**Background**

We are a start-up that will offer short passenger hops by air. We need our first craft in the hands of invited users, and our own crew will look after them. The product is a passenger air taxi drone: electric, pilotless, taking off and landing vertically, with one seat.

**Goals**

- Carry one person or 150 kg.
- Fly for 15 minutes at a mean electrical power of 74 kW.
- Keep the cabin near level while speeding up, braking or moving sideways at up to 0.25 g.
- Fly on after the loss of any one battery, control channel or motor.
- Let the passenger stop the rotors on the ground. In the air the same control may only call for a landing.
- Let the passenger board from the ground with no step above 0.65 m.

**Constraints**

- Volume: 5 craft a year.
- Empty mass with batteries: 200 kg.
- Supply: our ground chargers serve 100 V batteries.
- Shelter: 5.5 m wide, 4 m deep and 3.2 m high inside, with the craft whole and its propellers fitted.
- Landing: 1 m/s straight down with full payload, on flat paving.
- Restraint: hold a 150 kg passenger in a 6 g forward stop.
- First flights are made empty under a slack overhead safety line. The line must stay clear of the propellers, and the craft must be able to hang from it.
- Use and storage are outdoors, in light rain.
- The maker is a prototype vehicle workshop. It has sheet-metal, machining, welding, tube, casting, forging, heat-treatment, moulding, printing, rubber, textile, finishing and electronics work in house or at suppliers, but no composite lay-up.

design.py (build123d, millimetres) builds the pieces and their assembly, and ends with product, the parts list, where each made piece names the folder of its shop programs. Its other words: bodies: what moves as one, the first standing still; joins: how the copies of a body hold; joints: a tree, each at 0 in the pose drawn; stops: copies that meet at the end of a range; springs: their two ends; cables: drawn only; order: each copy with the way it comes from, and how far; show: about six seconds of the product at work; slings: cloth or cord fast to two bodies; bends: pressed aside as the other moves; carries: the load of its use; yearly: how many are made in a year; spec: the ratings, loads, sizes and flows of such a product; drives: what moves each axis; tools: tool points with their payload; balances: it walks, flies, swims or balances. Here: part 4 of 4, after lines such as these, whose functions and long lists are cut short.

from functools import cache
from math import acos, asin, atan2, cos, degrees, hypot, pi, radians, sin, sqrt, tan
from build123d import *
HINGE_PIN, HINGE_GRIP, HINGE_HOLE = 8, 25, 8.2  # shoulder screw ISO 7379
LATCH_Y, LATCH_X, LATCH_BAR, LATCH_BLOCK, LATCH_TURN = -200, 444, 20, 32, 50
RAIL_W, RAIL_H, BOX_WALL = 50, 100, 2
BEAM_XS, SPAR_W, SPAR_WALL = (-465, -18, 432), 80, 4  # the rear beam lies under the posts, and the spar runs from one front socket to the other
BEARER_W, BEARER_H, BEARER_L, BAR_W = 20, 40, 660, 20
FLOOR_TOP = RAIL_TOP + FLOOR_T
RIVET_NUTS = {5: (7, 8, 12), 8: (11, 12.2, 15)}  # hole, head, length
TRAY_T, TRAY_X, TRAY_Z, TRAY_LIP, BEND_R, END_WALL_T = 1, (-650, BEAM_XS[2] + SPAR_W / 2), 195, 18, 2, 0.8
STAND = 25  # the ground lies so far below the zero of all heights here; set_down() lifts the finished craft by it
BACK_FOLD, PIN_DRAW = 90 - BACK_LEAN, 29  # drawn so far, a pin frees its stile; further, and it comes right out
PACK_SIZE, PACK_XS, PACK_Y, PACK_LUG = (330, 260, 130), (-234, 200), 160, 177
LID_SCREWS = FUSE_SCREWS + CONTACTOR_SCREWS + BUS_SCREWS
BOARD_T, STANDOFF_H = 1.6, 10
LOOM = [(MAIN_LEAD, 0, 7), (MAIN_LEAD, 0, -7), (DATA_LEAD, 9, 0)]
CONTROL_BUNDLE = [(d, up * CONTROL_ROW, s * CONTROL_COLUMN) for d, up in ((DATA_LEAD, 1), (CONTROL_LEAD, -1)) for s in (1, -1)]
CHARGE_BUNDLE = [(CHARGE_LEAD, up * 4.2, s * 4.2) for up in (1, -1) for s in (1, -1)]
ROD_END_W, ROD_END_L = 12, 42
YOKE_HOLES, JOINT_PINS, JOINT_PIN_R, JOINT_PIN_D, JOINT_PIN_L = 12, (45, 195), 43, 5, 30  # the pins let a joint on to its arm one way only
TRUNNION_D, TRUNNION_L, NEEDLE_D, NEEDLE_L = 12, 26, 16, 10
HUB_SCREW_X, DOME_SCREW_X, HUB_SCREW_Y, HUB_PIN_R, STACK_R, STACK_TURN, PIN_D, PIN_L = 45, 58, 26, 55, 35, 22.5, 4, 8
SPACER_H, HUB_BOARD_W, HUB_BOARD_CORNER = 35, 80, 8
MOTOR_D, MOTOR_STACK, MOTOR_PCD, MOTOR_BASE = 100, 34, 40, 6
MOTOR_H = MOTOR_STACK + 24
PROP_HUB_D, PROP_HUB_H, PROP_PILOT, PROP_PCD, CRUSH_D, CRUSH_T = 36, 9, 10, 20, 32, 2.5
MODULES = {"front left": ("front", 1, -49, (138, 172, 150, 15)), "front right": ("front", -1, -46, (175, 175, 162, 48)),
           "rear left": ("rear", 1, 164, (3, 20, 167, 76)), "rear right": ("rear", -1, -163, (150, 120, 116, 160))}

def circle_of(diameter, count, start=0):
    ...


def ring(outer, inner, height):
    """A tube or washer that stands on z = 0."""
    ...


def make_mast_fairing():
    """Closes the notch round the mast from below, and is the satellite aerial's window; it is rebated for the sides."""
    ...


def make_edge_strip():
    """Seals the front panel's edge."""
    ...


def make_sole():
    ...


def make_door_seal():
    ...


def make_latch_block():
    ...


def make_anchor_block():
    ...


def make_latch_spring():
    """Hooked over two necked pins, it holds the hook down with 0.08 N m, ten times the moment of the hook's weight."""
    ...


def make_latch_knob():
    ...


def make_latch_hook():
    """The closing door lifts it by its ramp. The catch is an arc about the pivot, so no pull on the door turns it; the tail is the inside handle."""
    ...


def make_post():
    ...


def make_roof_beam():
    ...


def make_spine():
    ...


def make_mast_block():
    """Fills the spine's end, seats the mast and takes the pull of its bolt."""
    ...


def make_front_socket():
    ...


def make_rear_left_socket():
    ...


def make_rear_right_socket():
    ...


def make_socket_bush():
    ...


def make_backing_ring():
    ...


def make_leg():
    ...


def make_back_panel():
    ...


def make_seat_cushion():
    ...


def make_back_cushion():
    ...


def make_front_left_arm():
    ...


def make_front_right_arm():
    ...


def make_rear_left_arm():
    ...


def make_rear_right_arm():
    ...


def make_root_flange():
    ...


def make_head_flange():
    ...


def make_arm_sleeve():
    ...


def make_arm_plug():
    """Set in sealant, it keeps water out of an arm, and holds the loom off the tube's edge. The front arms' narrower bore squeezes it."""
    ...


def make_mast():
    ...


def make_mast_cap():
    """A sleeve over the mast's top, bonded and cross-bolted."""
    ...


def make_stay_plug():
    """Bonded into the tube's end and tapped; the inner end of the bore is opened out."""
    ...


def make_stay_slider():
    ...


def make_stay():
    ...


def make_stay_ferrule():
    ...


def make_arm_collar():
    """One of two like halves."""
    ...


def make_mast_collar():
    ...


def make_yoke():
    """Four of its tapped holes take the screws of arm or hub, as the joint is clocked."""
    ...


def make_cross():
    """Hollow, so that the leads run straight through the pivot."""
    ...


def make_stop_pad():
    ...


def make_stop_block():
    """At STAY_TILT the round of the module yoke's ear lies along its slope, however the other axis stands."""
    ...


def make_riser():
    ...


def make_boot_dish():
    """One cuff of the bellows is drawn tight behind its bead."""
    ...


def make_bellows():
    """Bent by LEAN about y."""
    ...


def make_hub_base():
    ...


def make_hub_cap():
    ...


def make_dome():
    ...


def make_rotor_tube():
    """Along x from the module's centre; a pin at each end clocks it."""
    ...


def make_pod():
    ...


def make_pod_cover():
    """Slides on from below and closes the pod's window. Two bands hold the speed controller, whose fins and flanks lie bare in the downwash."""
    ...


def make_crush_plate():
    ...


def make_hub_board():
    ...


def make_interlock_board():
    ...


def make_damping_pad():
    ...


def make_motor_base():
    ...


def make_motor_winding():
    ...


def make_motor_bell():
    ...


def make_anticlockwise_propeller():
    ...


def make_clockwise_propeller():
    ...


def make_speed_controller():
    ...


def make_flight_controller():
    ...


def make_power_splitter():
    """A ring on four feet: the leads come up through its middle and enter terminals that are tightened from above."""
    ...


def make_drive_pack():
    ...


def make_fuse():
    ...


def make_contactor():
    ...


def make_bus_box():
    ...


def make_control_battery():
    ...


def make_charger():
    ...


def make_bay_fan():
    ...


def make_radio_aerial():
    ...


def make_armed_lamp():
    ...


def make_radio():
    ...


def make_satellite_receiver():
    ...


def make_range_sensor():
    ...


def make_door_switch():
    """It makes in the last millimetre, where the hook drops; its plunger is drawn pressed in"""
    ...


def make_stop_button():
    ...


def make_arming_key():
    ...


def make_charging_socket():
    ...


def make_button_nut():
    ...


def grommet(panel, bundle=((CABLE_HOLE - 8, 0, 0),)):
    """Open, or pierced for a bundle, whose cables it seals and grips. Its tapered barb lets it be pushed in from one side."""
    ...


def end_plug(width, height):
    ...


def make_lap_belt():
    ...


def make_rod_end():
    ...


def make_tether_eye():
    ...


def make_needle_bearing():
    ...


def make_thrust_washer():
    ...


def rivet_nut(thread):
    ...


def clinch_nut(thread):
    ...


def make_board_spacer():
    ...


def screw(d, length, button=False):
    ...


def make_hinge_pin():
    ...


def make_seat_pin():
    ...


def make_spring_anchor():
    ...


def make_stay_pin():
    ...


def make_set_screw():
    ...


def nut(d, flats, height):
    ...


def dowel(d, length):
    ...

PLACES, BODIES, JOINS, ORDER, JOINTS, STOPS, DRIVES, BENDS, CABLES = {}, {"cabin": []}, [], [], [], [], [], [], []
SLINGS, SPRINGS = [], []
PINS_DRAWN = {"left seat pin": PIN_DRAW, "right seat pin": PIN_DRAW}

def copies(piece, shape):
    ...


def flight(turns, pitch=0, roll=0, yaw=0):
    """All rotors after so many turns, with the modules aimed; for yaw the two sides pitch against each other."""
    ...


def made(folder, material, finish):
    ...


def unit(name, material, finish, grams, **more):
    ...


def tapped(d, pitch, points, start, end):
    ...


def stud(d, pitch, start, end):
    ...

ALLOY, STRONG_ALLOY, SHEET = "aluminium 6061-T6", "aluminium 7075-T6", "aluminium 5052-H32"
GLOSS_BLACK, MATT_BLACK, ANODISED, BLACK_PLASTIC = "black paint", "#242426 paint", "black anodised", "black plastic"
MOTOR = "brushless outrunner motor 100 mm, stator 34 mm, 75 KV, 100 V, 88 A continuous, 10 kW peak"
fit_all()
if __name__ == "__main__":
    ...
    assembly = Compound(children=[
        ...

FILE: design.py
        *copies("Back panel", make_back_panel()),  # Back panel
        *copies("Post", make_post()),  # Post
        *copies("Roof beam", make_roof_beam()),  # Roof beam
        *copies("Spine", make_spine()),  # Spine
        *copies("Mast block", make_mast_block()),  # Mast block
        *copies("Front socket", make_front_socket()),  # Front socket
        *copies("Rear left socket", make_rear_left_socket()),  # Rear left socket
        *copies("Rear right socket", make_rear_right_socket()),  # Rear right socket
        *copies("Leg", make_leg()),  # Leg
        *copies("Latch block", make_latch_block()),  # Latch block
        *copies("Anchor block", make_anchor_block()),  # Anchor block
        *copies("Mast", make_mast()),  # Mast
        *copies("Mast cap", make_mast_cap()),  # Mast cap
        *copies("Boot dish", make_boot_dish()),  # Boot dish
        *copies("Riser", make_riser()),  # Riser
        *copies("Crush plate", make_crush_plate()),  # Crush plate
        *copies("Backing ring", make_backing_ring()),  # Backing ring
        *copies("Stay", make_stay()),  # Stay
        *copies("Stay plug", make_stay_plug()),  # Stay plug
        *copies("Stay ferrule", make_stay_ferrule()),  # Stay ferrule
        *copies("Arm collar", make_arm_collar()),  # Arm collar
        *copies("Mast collar", make_mast_collar()),  # Mast collar
        *copies("Hub base", make_hub_base()),  # Hub base
        *copies("Hub cap", make_hub_cap()),  # Hub cap
        *copies("Rotor tube", make_rotor_tube()),  # Rotor tube
        *copies("Pod", make_pod()),  # Pod
        *copies("Yoke", make_yoke()),  # Yoke
        *copies("Front left arm", make_front_left_arm()),  # Front left arm
        *copies("Front right arm", make_front_right_arm()),  # Front right arm
        *copies("Rear left arm", make_rear_left_arm()),  # Rear left arm
        *copies("Rear right arm", make_rear_right_arm()),  # Rear right arm
        *copies("Cross", make_cross()),  # Cross
        *copies("Stop block", make_stop_block()),  # Stop block
        *copies("Stay slider", make_stay_slider()),  # Stay slider
        *copies("Root flange", make_root_flange()),  # Root flange
        *copies("Head flange", make_head_flange()),  # Head flange
        *copies("Arm sleeve", make_arm_sleeve()),  # Arm sleeve
        *copies("Latch knob", make_latch_knob()),  # Latch knob
        *copies("Latch hook", make_latch_hook()),  # Latch hook
        *copies("Latch spring", make_latch_spring()),  # Latch spring
        *copies("Dome", make_dome()),  # Dome
        *copies("Pod cover", make_pod_cover()),  # Pod cover
        *copies("Mast fairing", make_mast_fairing()),  # Mast fairing
        *copies("Sole", make_sole()),  # Sole
        *copies("Stop pad", make_stop_pad()),  # Stop pad
        *copies("Arm plug", make_arm_plug()),  # Arm plug
        *copies("Socket bush", make_socket_bush()),  # Socket bush
        *copies("Door seal", make_door_seal()),  # Door seal
        *copies("Seat cushion", make_seat_cushion()),  # Seat cushion
        *copies("Back cushion", make_back_cushion()),  # Back cushion
        *copies("Damping pad", make_damping_pad()),  # Damping pad
        *copies("Hub board", make_hub_board()),  # Hub board
        *copies("Interlock board", make_interlock_board()),  # Interlock board
        *copies("Motor base", make_motor_base()),  # Motor base
        *copies("Motor winding", make_motor_winding()),  # Motor winding
        *copies("Motor bell", make_motor_bell()),  # Motor bell
        *copies("Anticlockwise propeller", make_anticlockwise_propeller()),  # Anticlockwise propeller
        *copies("Clockwise propeller", make_clockwise_propeller()),  # Clockwise propeller
        *copies("Speed controller", make_speed_controller()),  # Speed controller

        *copies("Power splitter", make_power_splitter()),  # Power splitter
        *copies("Flight controller", make_flight_controller()),  # Flight controller
        *copies("Drive pack", make_drive_pack()),  # Drive pack
        *copies("Fuse", make_fuse()),  # Fuse
        *copies("Contactor", make_contactor()),  # Contactor
        *copies("Bus box", make_bus_box()),  # Bus box
        *copies("Control battery", make_control_battery()),  # Control battery
        *copies("Charger", make_charger()),  # Charger
        *copies("Bay fan", make_bay_fan()),  # Bay fan
        *copies("Radio", make_radio()),  # Radio
        *copies("Radio aerial", make_radio_aerial()),  # Radio aerial
        *copies("Armed lamp", make_armed_lamp()),  # Armed lamp
        *copies("Satellite receiver", make_satellite_receiver()),  # Satellite receiver
        *copies("Range sensor", make_range_sensor()),  # Range sensor
        *copies("Door switch", make_door_switch()),  # Door switch
        *copies("Stop button", make_stop_button()),  # Stop button
        *copies("Arming key", make_arming_key()),  # Arming key
        *copies("Charging socket", make_charging_socket()),  # Charging socket
        *copies("Button nut", make_button_nut()),  # Button nut
        *copies("Loom entry", grommet(BOX_WALL, LOOM)),  # Loom entry
        *copies("Spar entry", grommet(SPAR_WALL, LOOM)),  # Spar entry
        *copies("Beam entry", grommet(BOX_WALL, CONTROL_BUNDLE)),  # Beam entry
        *copies("Bulkhead entry", grommet(TRAY_T, CONTROL_BUNDLE)),  # Bulkhead entry
        *copies("Charge entry", grommet(TRAY_T, CHARGE_BUNDLE)),  # Charge entry
        *copies("Edge strip", make_edge_strip()),  # Edge strip
        *copies("Frame grommet", grommet(BOX_WALL)),  # Frame grommet
        *copies("Bearer plug", end_plug(BEARER_W, BEARER_H)),  # Bearer plug
        *copies("Bar plug", end_plug(BAR_W, BAR_W)),  # Bar plug
        *copies("Seat pin", make_seat_pin()),  # Seat pin
        *copies("Spring anchor", make_spring_anchor()),  # Spring anchor
        *copies("Stay pin", make_stay_pin()),  # Stay pin
        *copies("Rail plug", end_plug(RAIL_W, RAIL_H)),  # Rail plug
        *copies("Lap belt", make_lap_belt()),  # Lap belt
        *copies("Bellows", make_bellows()),  # Bellows
        *copies("Rod end", make_rod_end()),  # Rod end
        *copies("Tether eye", make_tether_eye()),  # Tether eye
        *copies("Needle bearing", make_needle_bearing()),  # Needle bearing
        *copies("Thrust washer", make_thrust_washer()),  # Thrust washer
        *copies("Trunnion", dowel(TRUNNION_D, TRUNNION_L)),  # Trunnion
        *copies("Rivet nut M5", rivet_nut(5)),  # Rivet nut M5
        *copies("Rivet nut M8", rivet_nut(8)),  # Rivet nut M8
        *copies("Board spacer", make_board_spacer()),  # Board spacer
        *copies("Hinge pin", make_hinge_pin()),  # Hinge pin
        *copies("Latch washer", ring(12, 4.3, 1)),  # Latch washer
        *copies("Clinch nut M4", clinch_nut(4)),  # Clinch nut M4
        *copies("Clinch nut M6", clinch_nut(6)),  # Clinch nut M6
        *copies("Standoff", ring(4.2, 3, STANDOFF_H)),  # Standoff
        *copies("Set screw", make_set_screw()),  # Set screw
        *copies("Clocking pin", dowel(PIN_D, PIN_L)),  # Clocking pin
        *copies("Joint pin", dowel(JOINT_PIN_D, JOINT_PIN_L)),  # Joint pin
        *copies("Lock nut M6", nut(6, 10, 7)),  # Lock nut M6
        *copies("Lock nut M8", nut(8, 13, 9.2)),  # Lock nut M8
        *copies("Thin nut M8", nut(8, 13, 4)),  # Thin nut M8
        *copies("Lock nut M10", nut(10, 16, 11.4)),  # Lock nut M10
        *copies("Screw M3x8", screw(3, 8, button=True)),  # Screw M3x8
        *copies("Screw M4x10", screw(4, 10, button=True)),  # Screw M4x10
        *copies("Screw M4x20", screw(4, 20, button=True)),  # Screw M4x20
        *copies("Screw M5x12", screw(5, 12)),  # Screw M5x12
        *copies("Screw M5x16", screw(5, 16)),  # Screw M5x16
        *copies("Screw M5x35", screw(5, 35)),  # Screw M5x35
        *copies("Screw M6x16", screw(6, 16)),  # Screw M6x16
        *copies("Screw M6x45", screw(6, 45)),  # Screw M6x45
        *copies("Screw M8x12", screw(8, 12)),  # Screw M8x12
        *copies("Screw M8x16", screw(8, 16, button=True)),  # Screw M8x16
        *copies("Screw M8x25", screw(8, 25)),  # Screw M8x25
        *copies("Screw M8x35", screw(8, 35)),  # Screw M8x35
        *copies("Screw M8x65", screw(8, 65)),  # Screw M8x65
        *copies("Screw M8x100", screw(8, 100)),  # Screw M8x100
        *copies("Screw M10x30", screw(10, 30, button=True)),  # Screw M10x30
    ])

PIECES = {
    "Left tub": made("left_tub", SHEET, GLOSS_BLACK),
    "Right tub": made("right_tub", SHEET, GLOSS_BLACK),
    "Left side": made("left_side", SHEET, GLOSS_BLACK),
    "Right side": made("right_side", SHEET, GLOSS_BLACK),
    "Door frame": made("door_frame", SHEET, GLOSS_BLACK),
    "Door skin": made("door_skin", SHEET, MATT_BLACK),
    "Door rim": made("door_rim", SHEET, MATT_BLACK),
    "Left foot": made("left_foot", SHEET, MATT_BLACK),
    "Right foot": made("right_foot", SHEET, MATT_BLACK),
    "Foot cap": made("foot_cap", SHEET, MATT_BLACK),
    "Foot plate": made("foot_plate", SHEET, MATT_BLACK),
    "Front panel": made("front_panel", SHEET, "white paint"),
    "End wall": made("end_wall", SHEET, "aluminium"),
    "Bulkhead": made("bulkhead", SHEET, "aluminium"),
    "Battery tray": made("battery_tray", SHEET, "aluminium"),
    "Floor": made("floor", "stainless steel 304", "stainless steel"),
    "Inlet duct": made("inlet_duct", ALLOY, GLOSS_BLACK),
    "Exhaust duct": made("exhaust_duct", ALLOY, GLOSS_BLACK),
    "Seat": made("seat", SHEET, "aluminium"),
    "Left seat side": made("left_seat_side", SHEET, "aluminium"),
    "Right seat side": made("right_seat_side", SHEET, "aluminium"),
    "Left rail": made("left_rail", ALLOY, "aluminium"),
    "Right rail": made("right_rail", ALLOY, "aluminium"),
    "Rear beam": made("rear_beam", ALLOY, "aluminium"),
    "Cross beam": made("cross_beam", ALLOY, "aluminium"),
    "Spar": made("spar", ALLOY, "aluminium"),
    "Spar plate": made("spar_plate", ALLOY, "aluminium"),
    "Bearer": made("bearer", ALLOY, "aluminium"),
    "Cross bar": made("cross_bar", ALLOY, "aluminium"),
    "Socket pad": made("socket_pad", ALLOY, "aluminium"),
    "Post pad": made("post_pad", ALLOY, "aluminium"),
    "Sill": made("sill", ALLOY, "aluminium"),
    "Sill plate": made("sill_plate", ALLOY, "aluminium"),
    "Belt lug": made("belt_lug", ALLOY, "aluminium"),
    "Loom bracket": made("loom_bracket", ALLOY, "aluminium"),
    "Stop plate": made("stop_plate", ALLOY, "aluminium"),
    "Console": made("console", ALLOY, "aluminium"),
    "Hinge bracket": made("hinge_bracket", ALLOY, "aluminium"),
    "Swan neck": made("swan_neck", ALLOY, "aluminium"),
    "Back stile": made("back_stile", ALLOY, "aluminium"),
    "Back rung": made("back_rung", ALLOY, "aluminium"),
    "Back panel": made("back_panel", ALLOY, "aluminium"),
    "Post": made("post", ALLOY, "aluminium"),
    "Roof beam": made("roof_beam", ALLOY, "aluminium"),
    "Spine": made("spine", ALLOY, "aluminium"),
    "Mast block": made("mast_block", ALLOY, "aluminium"),
    "Front socket": made("front_socket", ALLOY, "aluminium"),
    "Rear left socket": made("rear_left_socket", ALLOY, "aluminium"),
    "Rear right socket": made("rear_right_socket", ALLOY, "aluminium"),
    "Leg": made("leg", ALLOY, "aluminium"),
    "Latch block": made("latch_block", ALLOY, "aluminium"),
    "Anchor block": made("anchor_block", ALLOY, "aluminium"),
    "Mast": made("mast", ALLOY, "aluminium"),
    "Mast cap": made("mast_cap", ALLOY, "aluminium"),
    "Boot dish": made("boot_dish", ALLOY, "aluminium"),
    "Riser": made("riser", ALLOY, "aluminium"),
    "Crush plate": made("crush_plate", ALLOY, "aluminium"),
    "Backing ring": made("backing_ring", ALLOY, GLOSS_BLACK),
    "Stay": made("stay", ALLOY, ANODISED),
    "Stay plug": made("stay_plug", ALLOY, ANODISED),
    "Stay ferrule": made("stay_ferrule", ALLOY, ANODISED),
    "Arm collar": made("arm_collar", ALLOY, ANODISED),
    "Mast collar": made("mast_collar", ALLOY, ANODISED),
    "Hub base": made("hub_base", ALLOY, ANODISED),
    "Hub cap": made("hub_cap", ALLOY, ANODISED),
    "Rotor tube": made("rotor_tube", ALLOY, ANODISED),
    "Pod": made("pod", ALLOY, ANODISED),
    "Yoke": made("yoke", STRONG_ALLOY, "aluminium"),
    "Front left arm": made("front_left_arm", "alloy steel 42CrMo4", GLOSS_BLACK),
    "Front right arm": made("front_right_arm", "alloy steel 42CrMo4", GLOSS_BLACK),
    "Rear left arm": made("rear_left_arm", "alloy steel 42CrMo4", GLOSS_BLACK),
    "Rear right arm": made("rear_right_arm", "alloy steel 42CrMo4", GLOSS_BLACK),
    "Cross": made("cross", "alloy steel 42CrMo4", "zinc steel"),
    "Stop block": made("stop_block", ALLOY, "aluminium"),
    "Stay slider": made("stay_slider", "acetal (POM)", BLACK_PLASTIC),
    "Root flange": made("root_flange", "structural steel S355", GLOSS_BLACK),
    "Head flange": made("head_flange", "structural steel S355", GLOSS_BLACK),
    "Arm sleeve": made("arm_sleeve", "structural steel S355", GLOSS_BLACK),
    "Latch knob": made("latch_knob", "stainless steel 304", "stainless steel"),
    "Latch hook": made("latch_hook", "stainless steel 304", "stainless steel"),
    "Latch spring": made("latch_spring", "stainless steel 304", "stainless steel"),
    "Dome": made("dome", "PA12", BLACK_PLASTIC),
    "Pod cover": made("pod_cover", "PA12", BLACK_PLASTIC),
    "Mast fairing": made("mast_fairing", "resin", BLACK_PLASTIC),
    "Sole": made("sole", "rubber EPDM", "black rubber"),
    "Stop pad": made("stop_pad", "rubber EPDM", "black rubber"),
    "Arm plug": made("arm_plug", "rubber EPDM", "black rubber"),
    "Socket bush": made("socket_bush", "rubber EPDM", "black rubber"),
    "Door seal": made("door_seal", "foam", "dark grey foam"),
    "Seat cushion": made("seat_cushion", "foam", "dark grey foam"),
    "Back cushion": made("back_cushion", "foam", "dark grey foam"),
    "Damping pad": made("damping_pad", "foam", "dark grey foam"),
    "Hub board": made("hub_board", "FR4", "green plastic"),
    "Interlock board": made("interlock_board", "FR4", "green plastic"),
    "Motor base": unit(MOTOR, "aluminium", ANODISED, 160, threads=tapped(5, 0.8, circle_of(MOTOR_PCD, 4, 45), 0, 12)),
    "Motor winding": unit(MOTOR, "copper", "copper", 625),
    "Motor bell": unit(MOTOR, "aluminium", ANODISED, 375, threads=tapped(4, 0.7, circle_of(PROP_PCD, 4, 45), MOTOR_H, MOTOR_H - 11)),
    "Anticlockwise propeller": unit("carbon propeller 30 x 10.5 inch, anticlockwise", "carbon fibre", "#3c3f42 paint", 100),
    "Clockwise propeller": unit("carbon propeller 30 x 10.5 inch, clockwise", "carbon fibre", "#3c3f42 paint", 100),
    "Speed controller": unit("finned brushless speed controller 100 V 120 A, with 700 mm flying leads and a keyed motor socket", "aluminium", ANODISED, 170),
    "Power splitter": unit("power distribution ring 100 V 400 A with screw terminals, four outlets fused at 100 A, two 12 V converters and signal pass-through",
                           "PBT-GF30 V0", "orange plastic", 170),
    "Flight controller": unit("flight controller 5 to 14 V 3 W, with inertial unit, barometer and CAN", "aluminium", "orange paint", 40),
    "Drive pack": unit("lithium battery pack 100 V 46 Ah, 400 A, with protection, thermistors, CAN, charging port, fused 3 A outlet and service plug",
                       "aluminium", "blue paint", 25000, threads=tapped(5, 0.8, LID_SCREWS, PACK_SIZE[2], PACK_SIZE[2] - 10)),
    "Fuse": unit("fuse 125 V DC 400 A in covered holder", "PBT-GF30 V0", "grey plastic", 130),
    "Contactor": unit("two-pole contactor 120 V DC 400 A with precharge, coil 12 V 2 W", "PBT-GF30 V0", BLACK_PLASTIC, 450),
    "Bus box": unit("covered two-pole bus box 125 V DC 800 A, three ways fused at 400 A, with insulation monitor", "PBT-GF30 V0", "orange plastic", 550),
    "Control battery": unit("lithium battery 12 V 4 Ah with protection and thermistor", "PC-ABS V0", "blue plastic", 360),
    "Charger": unit("isolated DC-DC battery charger, 100 V in, 12 V 3 A out", "aluminium", ANODISED, 130),
    "Bay fan": unit("axial fan 92 x 25, 12 V 3 W, 87 m3/h", "PBT-GF30 V0", BLACK_PLASTIC, 95),
    "Radio": unit("radio control and telemetry receiver 868 MHz, 5 V 1 W", "ABS", BLACK_PLASTIC, 35),
    "Radio aerial": unit("through-hole stub aerial 868 MHz with coaxial lead", "ABS", BLACK_PLASTIC, 50),
    "Armed lamp": unit("panel LED lamp 8 mm, red, 5 V 0.1 W", "PC", "red plastic", 4),
    "Satellite receiver": unit("satellite receiver with compass, 5 V 0.5 W", "ABS", BLACK_PLASTIC, 35),
    "Range sensor": unit("laser range sensor 40 m, 5 V 0.7 W", "ABS", BLACK_PLASTIC, 22),
    "Door switch": unit("sealed plunger switch 24 V 3 A, 2 NO", "ABS", BLACK_PLASTIC, 10),
    "Stop button": unit("emergency stop button 22 mm, 40 mm head in a guard collar, twist release, 2 NC", "PA6", "red plastic", 72, threads=stud(22, 1.5, -0.5, -13)),
    "Arming key": unit("one-piece key switch 22 mm, 24 V 5 A, 2 NO", "PA6", "chrome", 55, threads=stud(22, 1.5, -0.5, -13)),
    "Charging socket": unit("touch-safe panel socket M22, 8 poles, 125 V DC 15 A", "PA6", BLACK_PLASTIC, 40, threads=stud(22, 1.5, -0.5, -13)),
    "Button nut": unit("panel nut M22 x 1.5", "PA6", "grey plastic", 4, threads=tapped(22, 1.5, [(0, 0)], 0, 6)),
    "Loom entry": unit("membrane cable entry grommet for a 40 mm hole, 2 mm panel, pierced for three cables", "rubber", "black rubber", 11, flexible=True),
    "Spar entry": unit("membrane cable entry grommet for a 40 mm hole, 4 mm panel, pierced for three cables", "rubber", "black rubber", 13, flexible=True),
    "Beam entry": unit("membrane cable entry grommet for a 40 mm hole, 2 mm panel, pierced for four thin cables", "rubber", "black rubber", 11, flexible=True),
    "Bulkhead entry": unit("membrane cable entry grommet for a 40 mm hole, 1 mm panel, pierced for four thin cables", "rubber", "black rubber", 11, flexible=True),
    "Charge entry": unit("membrane cable entry grommet for a 40 mm hole, 1 mm panel, pierced for four cables", "rubber", "black rubber", 11, flexible=True),
    "Edge strip": unit("self-adhesive EPDM sealing strip 30 x 0.8, off the roll", "rubber", "black rubber", 150, flexible=True),
    "Frame grommet": unit("push-in rubber grommet 40 x 32, 2 mm panel", "rubber", "black rubber", 6.9, flexible=True),
    "Bearer plug": unit("ribbed end plug for box section 40 x 20 x 2", "LDPE", BLACK_PLASTIC, 5.2),
    "Bar plug": unit("ribbed end plug for box section 20 x 20 x 2", "LDPE", BLACK_PLASTIC, 3),
    "Seat pin": unit("quick-release pin 8 x 25 with locking balls and T handle, 28 kN double shear", "stainless steel 304", "stainless steel", 27),
    "Spring anchor": unit("grooved pin with neck 4 x 20, DIN 1469", "stainless steel 304", "stainless steel", 1.9),
    "Stay pin": unit("heavy spring pin 5 x 20, ISO 8752", "spring steel", "blackened steel", 1.8),
    "Rail plug": unit("ribbed end plug for box section 100 x 50 x 2", "LDPE", BLACK_PLASTIC, 25),
    "Lap belt": unit("two-point lap belt 46 mm with buckle and end plates", "webbing", "black fabric", 400),
    "Bellows": unit("round bellows of rubber-coated fabric, 204 mm, six folds, cuffs 168 mm with draw cords", "fabric", "black rubber", 200),
    "Rod end": unit("rod end SA 8 T/K, ISO 12240-4, M8 male", "zinc steel", "zinc steel", 32, threads=stud(8, 1.25, -ROD_END_L, -17)),
    "Tether eye": unit("eye bolt DIN580 M12, 340 kg, steel C15E, zinc-plated", "forged steel C15E", "zinc steel", 170, threads=stud(12, 1.75, -20.5, 0)),
    "Needle bearing": unit("drawn cup needle bearing HK1210, 12 x 16 x 10", "bearing steel 100Cr6", "bright steel", 4.6),
    "Thrust washer": unit("ptfe washer M12, 13 x 24 x 2.5", "PTFE", "white plastic", 1.7),
    "Trunnion": unit("hardened dowel pin 12 h6 x 26", "bearing steel 100Cr6", "bright steel", 23),
    "Rivet nut M5": unit("blind rivet nut M5, countersunk head, sheet 1.5-4.5, steel", "zinc steel", "zinc steel", 1.6, threads=tapped(5, 0.8, [(0, 0)], -6, -RIVET_NUTS[5][2])),
    "Rivet nut M8": unit("blind rivet nut M8, countersunk head, sheet 1.5-4.5, steel", "zinc steel", "zinc steel", 5.3, threads=tapped(8, 1.25, [(0, 0)], -6, -RIVET_NUTS[8][2])),
    "Board spacer": unit("brass pillar M3 x 35, male and female", "brass", "brass", 7.6,
                         threads=stud(3, 0.5, 0, -6) + tapped(3, 0.5, [(0, 0)], SPACER_H, SPACER_H - 8)),
    "Hinge pin": unit("zinc-plated shoulder screw 8 x 25 x M6", "steel", "zinc steel", 17, threads=stud(6, 1, -HINGE_GRIP, -HINGE_GRIP - 11)),
    "Latch washer": unit("large washer M4, 4.3 x 12 x 1, ISO 7093", "stainless steel 304", "stainless steel", 0.8),
    "Clinch nut M4": {"bought": "CLINCH M4"},
    "Clinch nut M6": {"bought": "CLINCH M6"},
    "Standoff": {"bought": "STANDOFF M3x10"},
    "Set screw": {"bought": "ISO4026 M4x4"},
    "Clocking pin": {"bought": "ISO2338 4x8"},
    "Joint pin": {"bought": "ISO2338 5x30"},
    "Lock nut M6": {"bought": "ISO7040 M6"},
    "Lock nut M8": {"bought": "ISO7040 M8"},
    "Thin nut M8": {"bought": "ISO4035 M8"},
    "Lock nut M10": {"bought": "ISO7040 M10"},
    "Screw M3x8": {"bought": "ISO7380 M3x8"},
    "Screw M4x10": {"bought": "ISO7380 M4x10"},
    "Screw M4x20": {"bought": "ISO7380 M4x20", "finish": "stainless steel"},
    "Screw M5x12": {"bought": "ISO4762 M5x12"},
    "Screw M5x16": {"bought": "ISO4762 M5x16"},
    "Screw M5x35": {"bought": "ISO4762 M5x35"},
    "Screw M6x16": {"bought": "ISO4762 M6x16"},
    "Screw M6x45": {"bought": "ISO4762 M6x45", "finish": "stainless steel"},
    "Screw M8x12": {"bought": "ISO4762 M8x12"},
    "Screw M8x16": {"bought": "ISO7380 M8x16", "finish": "stainless steel"},
    "Screw M8x25": {"bought": "ISO4762 M8x25", "finish": "stainless steel"},
    "Screw M8x35": {"bought": "ISO4762 M8x35", "finish": "stainless steel"},
    "Screw M8x65": {"bought": "ISO4762 M8x65"},
    "Screw M8x100": {"bought": "ISO4762 M8x100"},
    "Screw M10x30": {"bought": "ISO7380 M10x30"},
}

product = {
    "name": "Single-seat air taxi with four tilting quadcopter modules",
    "yearly": 5,
    "pieces": PIECES,
    "bodies": BODIES,
    # Every screw without a lock nut is set with threadlocker. Glue is epoxy on metal, sealant round entries, plugs and fans, and adhesive tape
    #   under pads, seals and sensors; under the speed controllers it is heat-conducting tape. The bellows' cuffs are tied with their own draw cords.
    "joins": JOINS,
    # The tilt joints have no actuators: the rotors' thrust swings them. The stays' sliders move only as the arms flex, and aren't listed
    "joints": JOINTS,
    # On its stop block a rear module's blades pass 77 or more from the stay, wherever the upper tilt stands
    "stops": STOPS,
    "bends": BENDS,
    "slings": SLINGS,
    "springs": SPRINGS,
    "drives": DRIVES,  # direct drive, 0.127 N m/A: 88 A rated, 105 A at peak
    "tools": [{"on": "Seat-1", "at": [0, 0, FLOOR_TOP + 110 + STAND], "payload_kg": 150}],
    "balances": True,
    # Drive bus, 100 V: each of four packs (208 A in hover, 397 A at peak) -> fuse -> two-pole contactor -> front or rear bus box; a tie joins the
    #   boxes, so that three packs (277 A each) hover all four modules. Bus box -> fuse -> red and black 35 mm2 through each arm -> splitter ->
    #   fuse -> red and black 10 mm2 (99 A) through each tube -> speed controller -> three phase leads, 10 mm2 (105 A) -> motor.
    # Module rails, 12 V: two converters in each splitter -> hub board (5 V) -> module's flight controller -> white lead to each speed controller.
    # Control rails, two alike, 12 V, 1.5 A: rear pack's outlet (orange) -> charger -> control battery (red) -> main fuse -> key -> fuses for that
    #   side's primary flight controller (grey), bay fan (black) and stop circuit. With the key off nothing draws on the batteries.
    # Stop circuits, two alike, 0.7 A: stop button -> door switch (yellow, a pole and a two-core cable for each channel) -> arming relay -> a fuse and
    #   a diode for each contactor coil (blue). Either channel holds all four coils. On the ground, the stop button or the door opens both, and
    #   cuts all sixteen drives. In the air each channel's flight relay bridges button and door, and either only tells the flight controllers
    #   (grey) to land at once; the button stays latched, so the drives are cut at touchdown. The crew arms and disarms by radio, from outside the rotors.
    # Plugs at the interlock boards, so that no lead fits a wrong socket: battery JST VH, key Micro-Fit 3.0, fan JST PH; JST XH with two poles for
    #   the stop button, three for the door switch (the middle one empty), four for the coils and six for the flight controller.
    # Data, on grey cables: CAN between the two primary flight controllers, and from each to its side's two modules and two packs (charge, heat).
    # Sensors, 5 V from the primary flight controllers: radio (black coaxial lead to the aerial under the belly), satellite receiver, range sensor,
    #   and on a red and black pair the lamp.
    # Charging, 15 A a pack from a charger on the ground: socket on the console -> orange lead, 2 x 1.5 mm2 a pack -> each pack's charging port.
    "cables": CABLES,
    "order": ORDER,
    "carries": [{"on": ["Seat-1"], "newtons": 1470}],
    "show": [
        {"move": {"latch": LATCH_TURN}, "seconds": 0.2},
        {"move": {"door": 80, **PINS_DRAWN}, "seconds": 0.5},
        {"move": {"seat back": BACK_FOLD}, "seconds": 0.4},  # board
        {"move": {"seat back": 0}, "seconds": 0.4},
        {"move": {"door": 0, **dict.fromkeys(PINS_DRAWN, 0)}, "seconds": 0.5},
        {"move": {"latch": 0}, "seconds": 0.2},
        {"move": flight(3), "seconds": 1.2, "steady": True},  # run up and level for hover
        {"move": flight(6, pitch=18), "seconds": 1, "steady": True},  # cruise
        {"move": flight(9, pitch=-15), "seconds": 1, "steady": True},  # brake
        {"move": flight(12, roll=-15), "seconds": 1, "steady": True},  # slide to the left
        {"move": flight(15, yaw=15), "seconds": 1, "steady": True},  # turn on the spot
        {"move": flight(17), "seconds": 0.7, "steady": True},
    ],
    "spec": {
        "grams": 200000,
        "volts": 100,
        "watts": 74000,
        "run_hours": 0.25,
        "loads": [{"on": f"Hub cap-{k + 1}", "newtons": 1430, "way": [0, 0, 1]} for k in range(len(MODULES))],  # peak thrust
    },
}
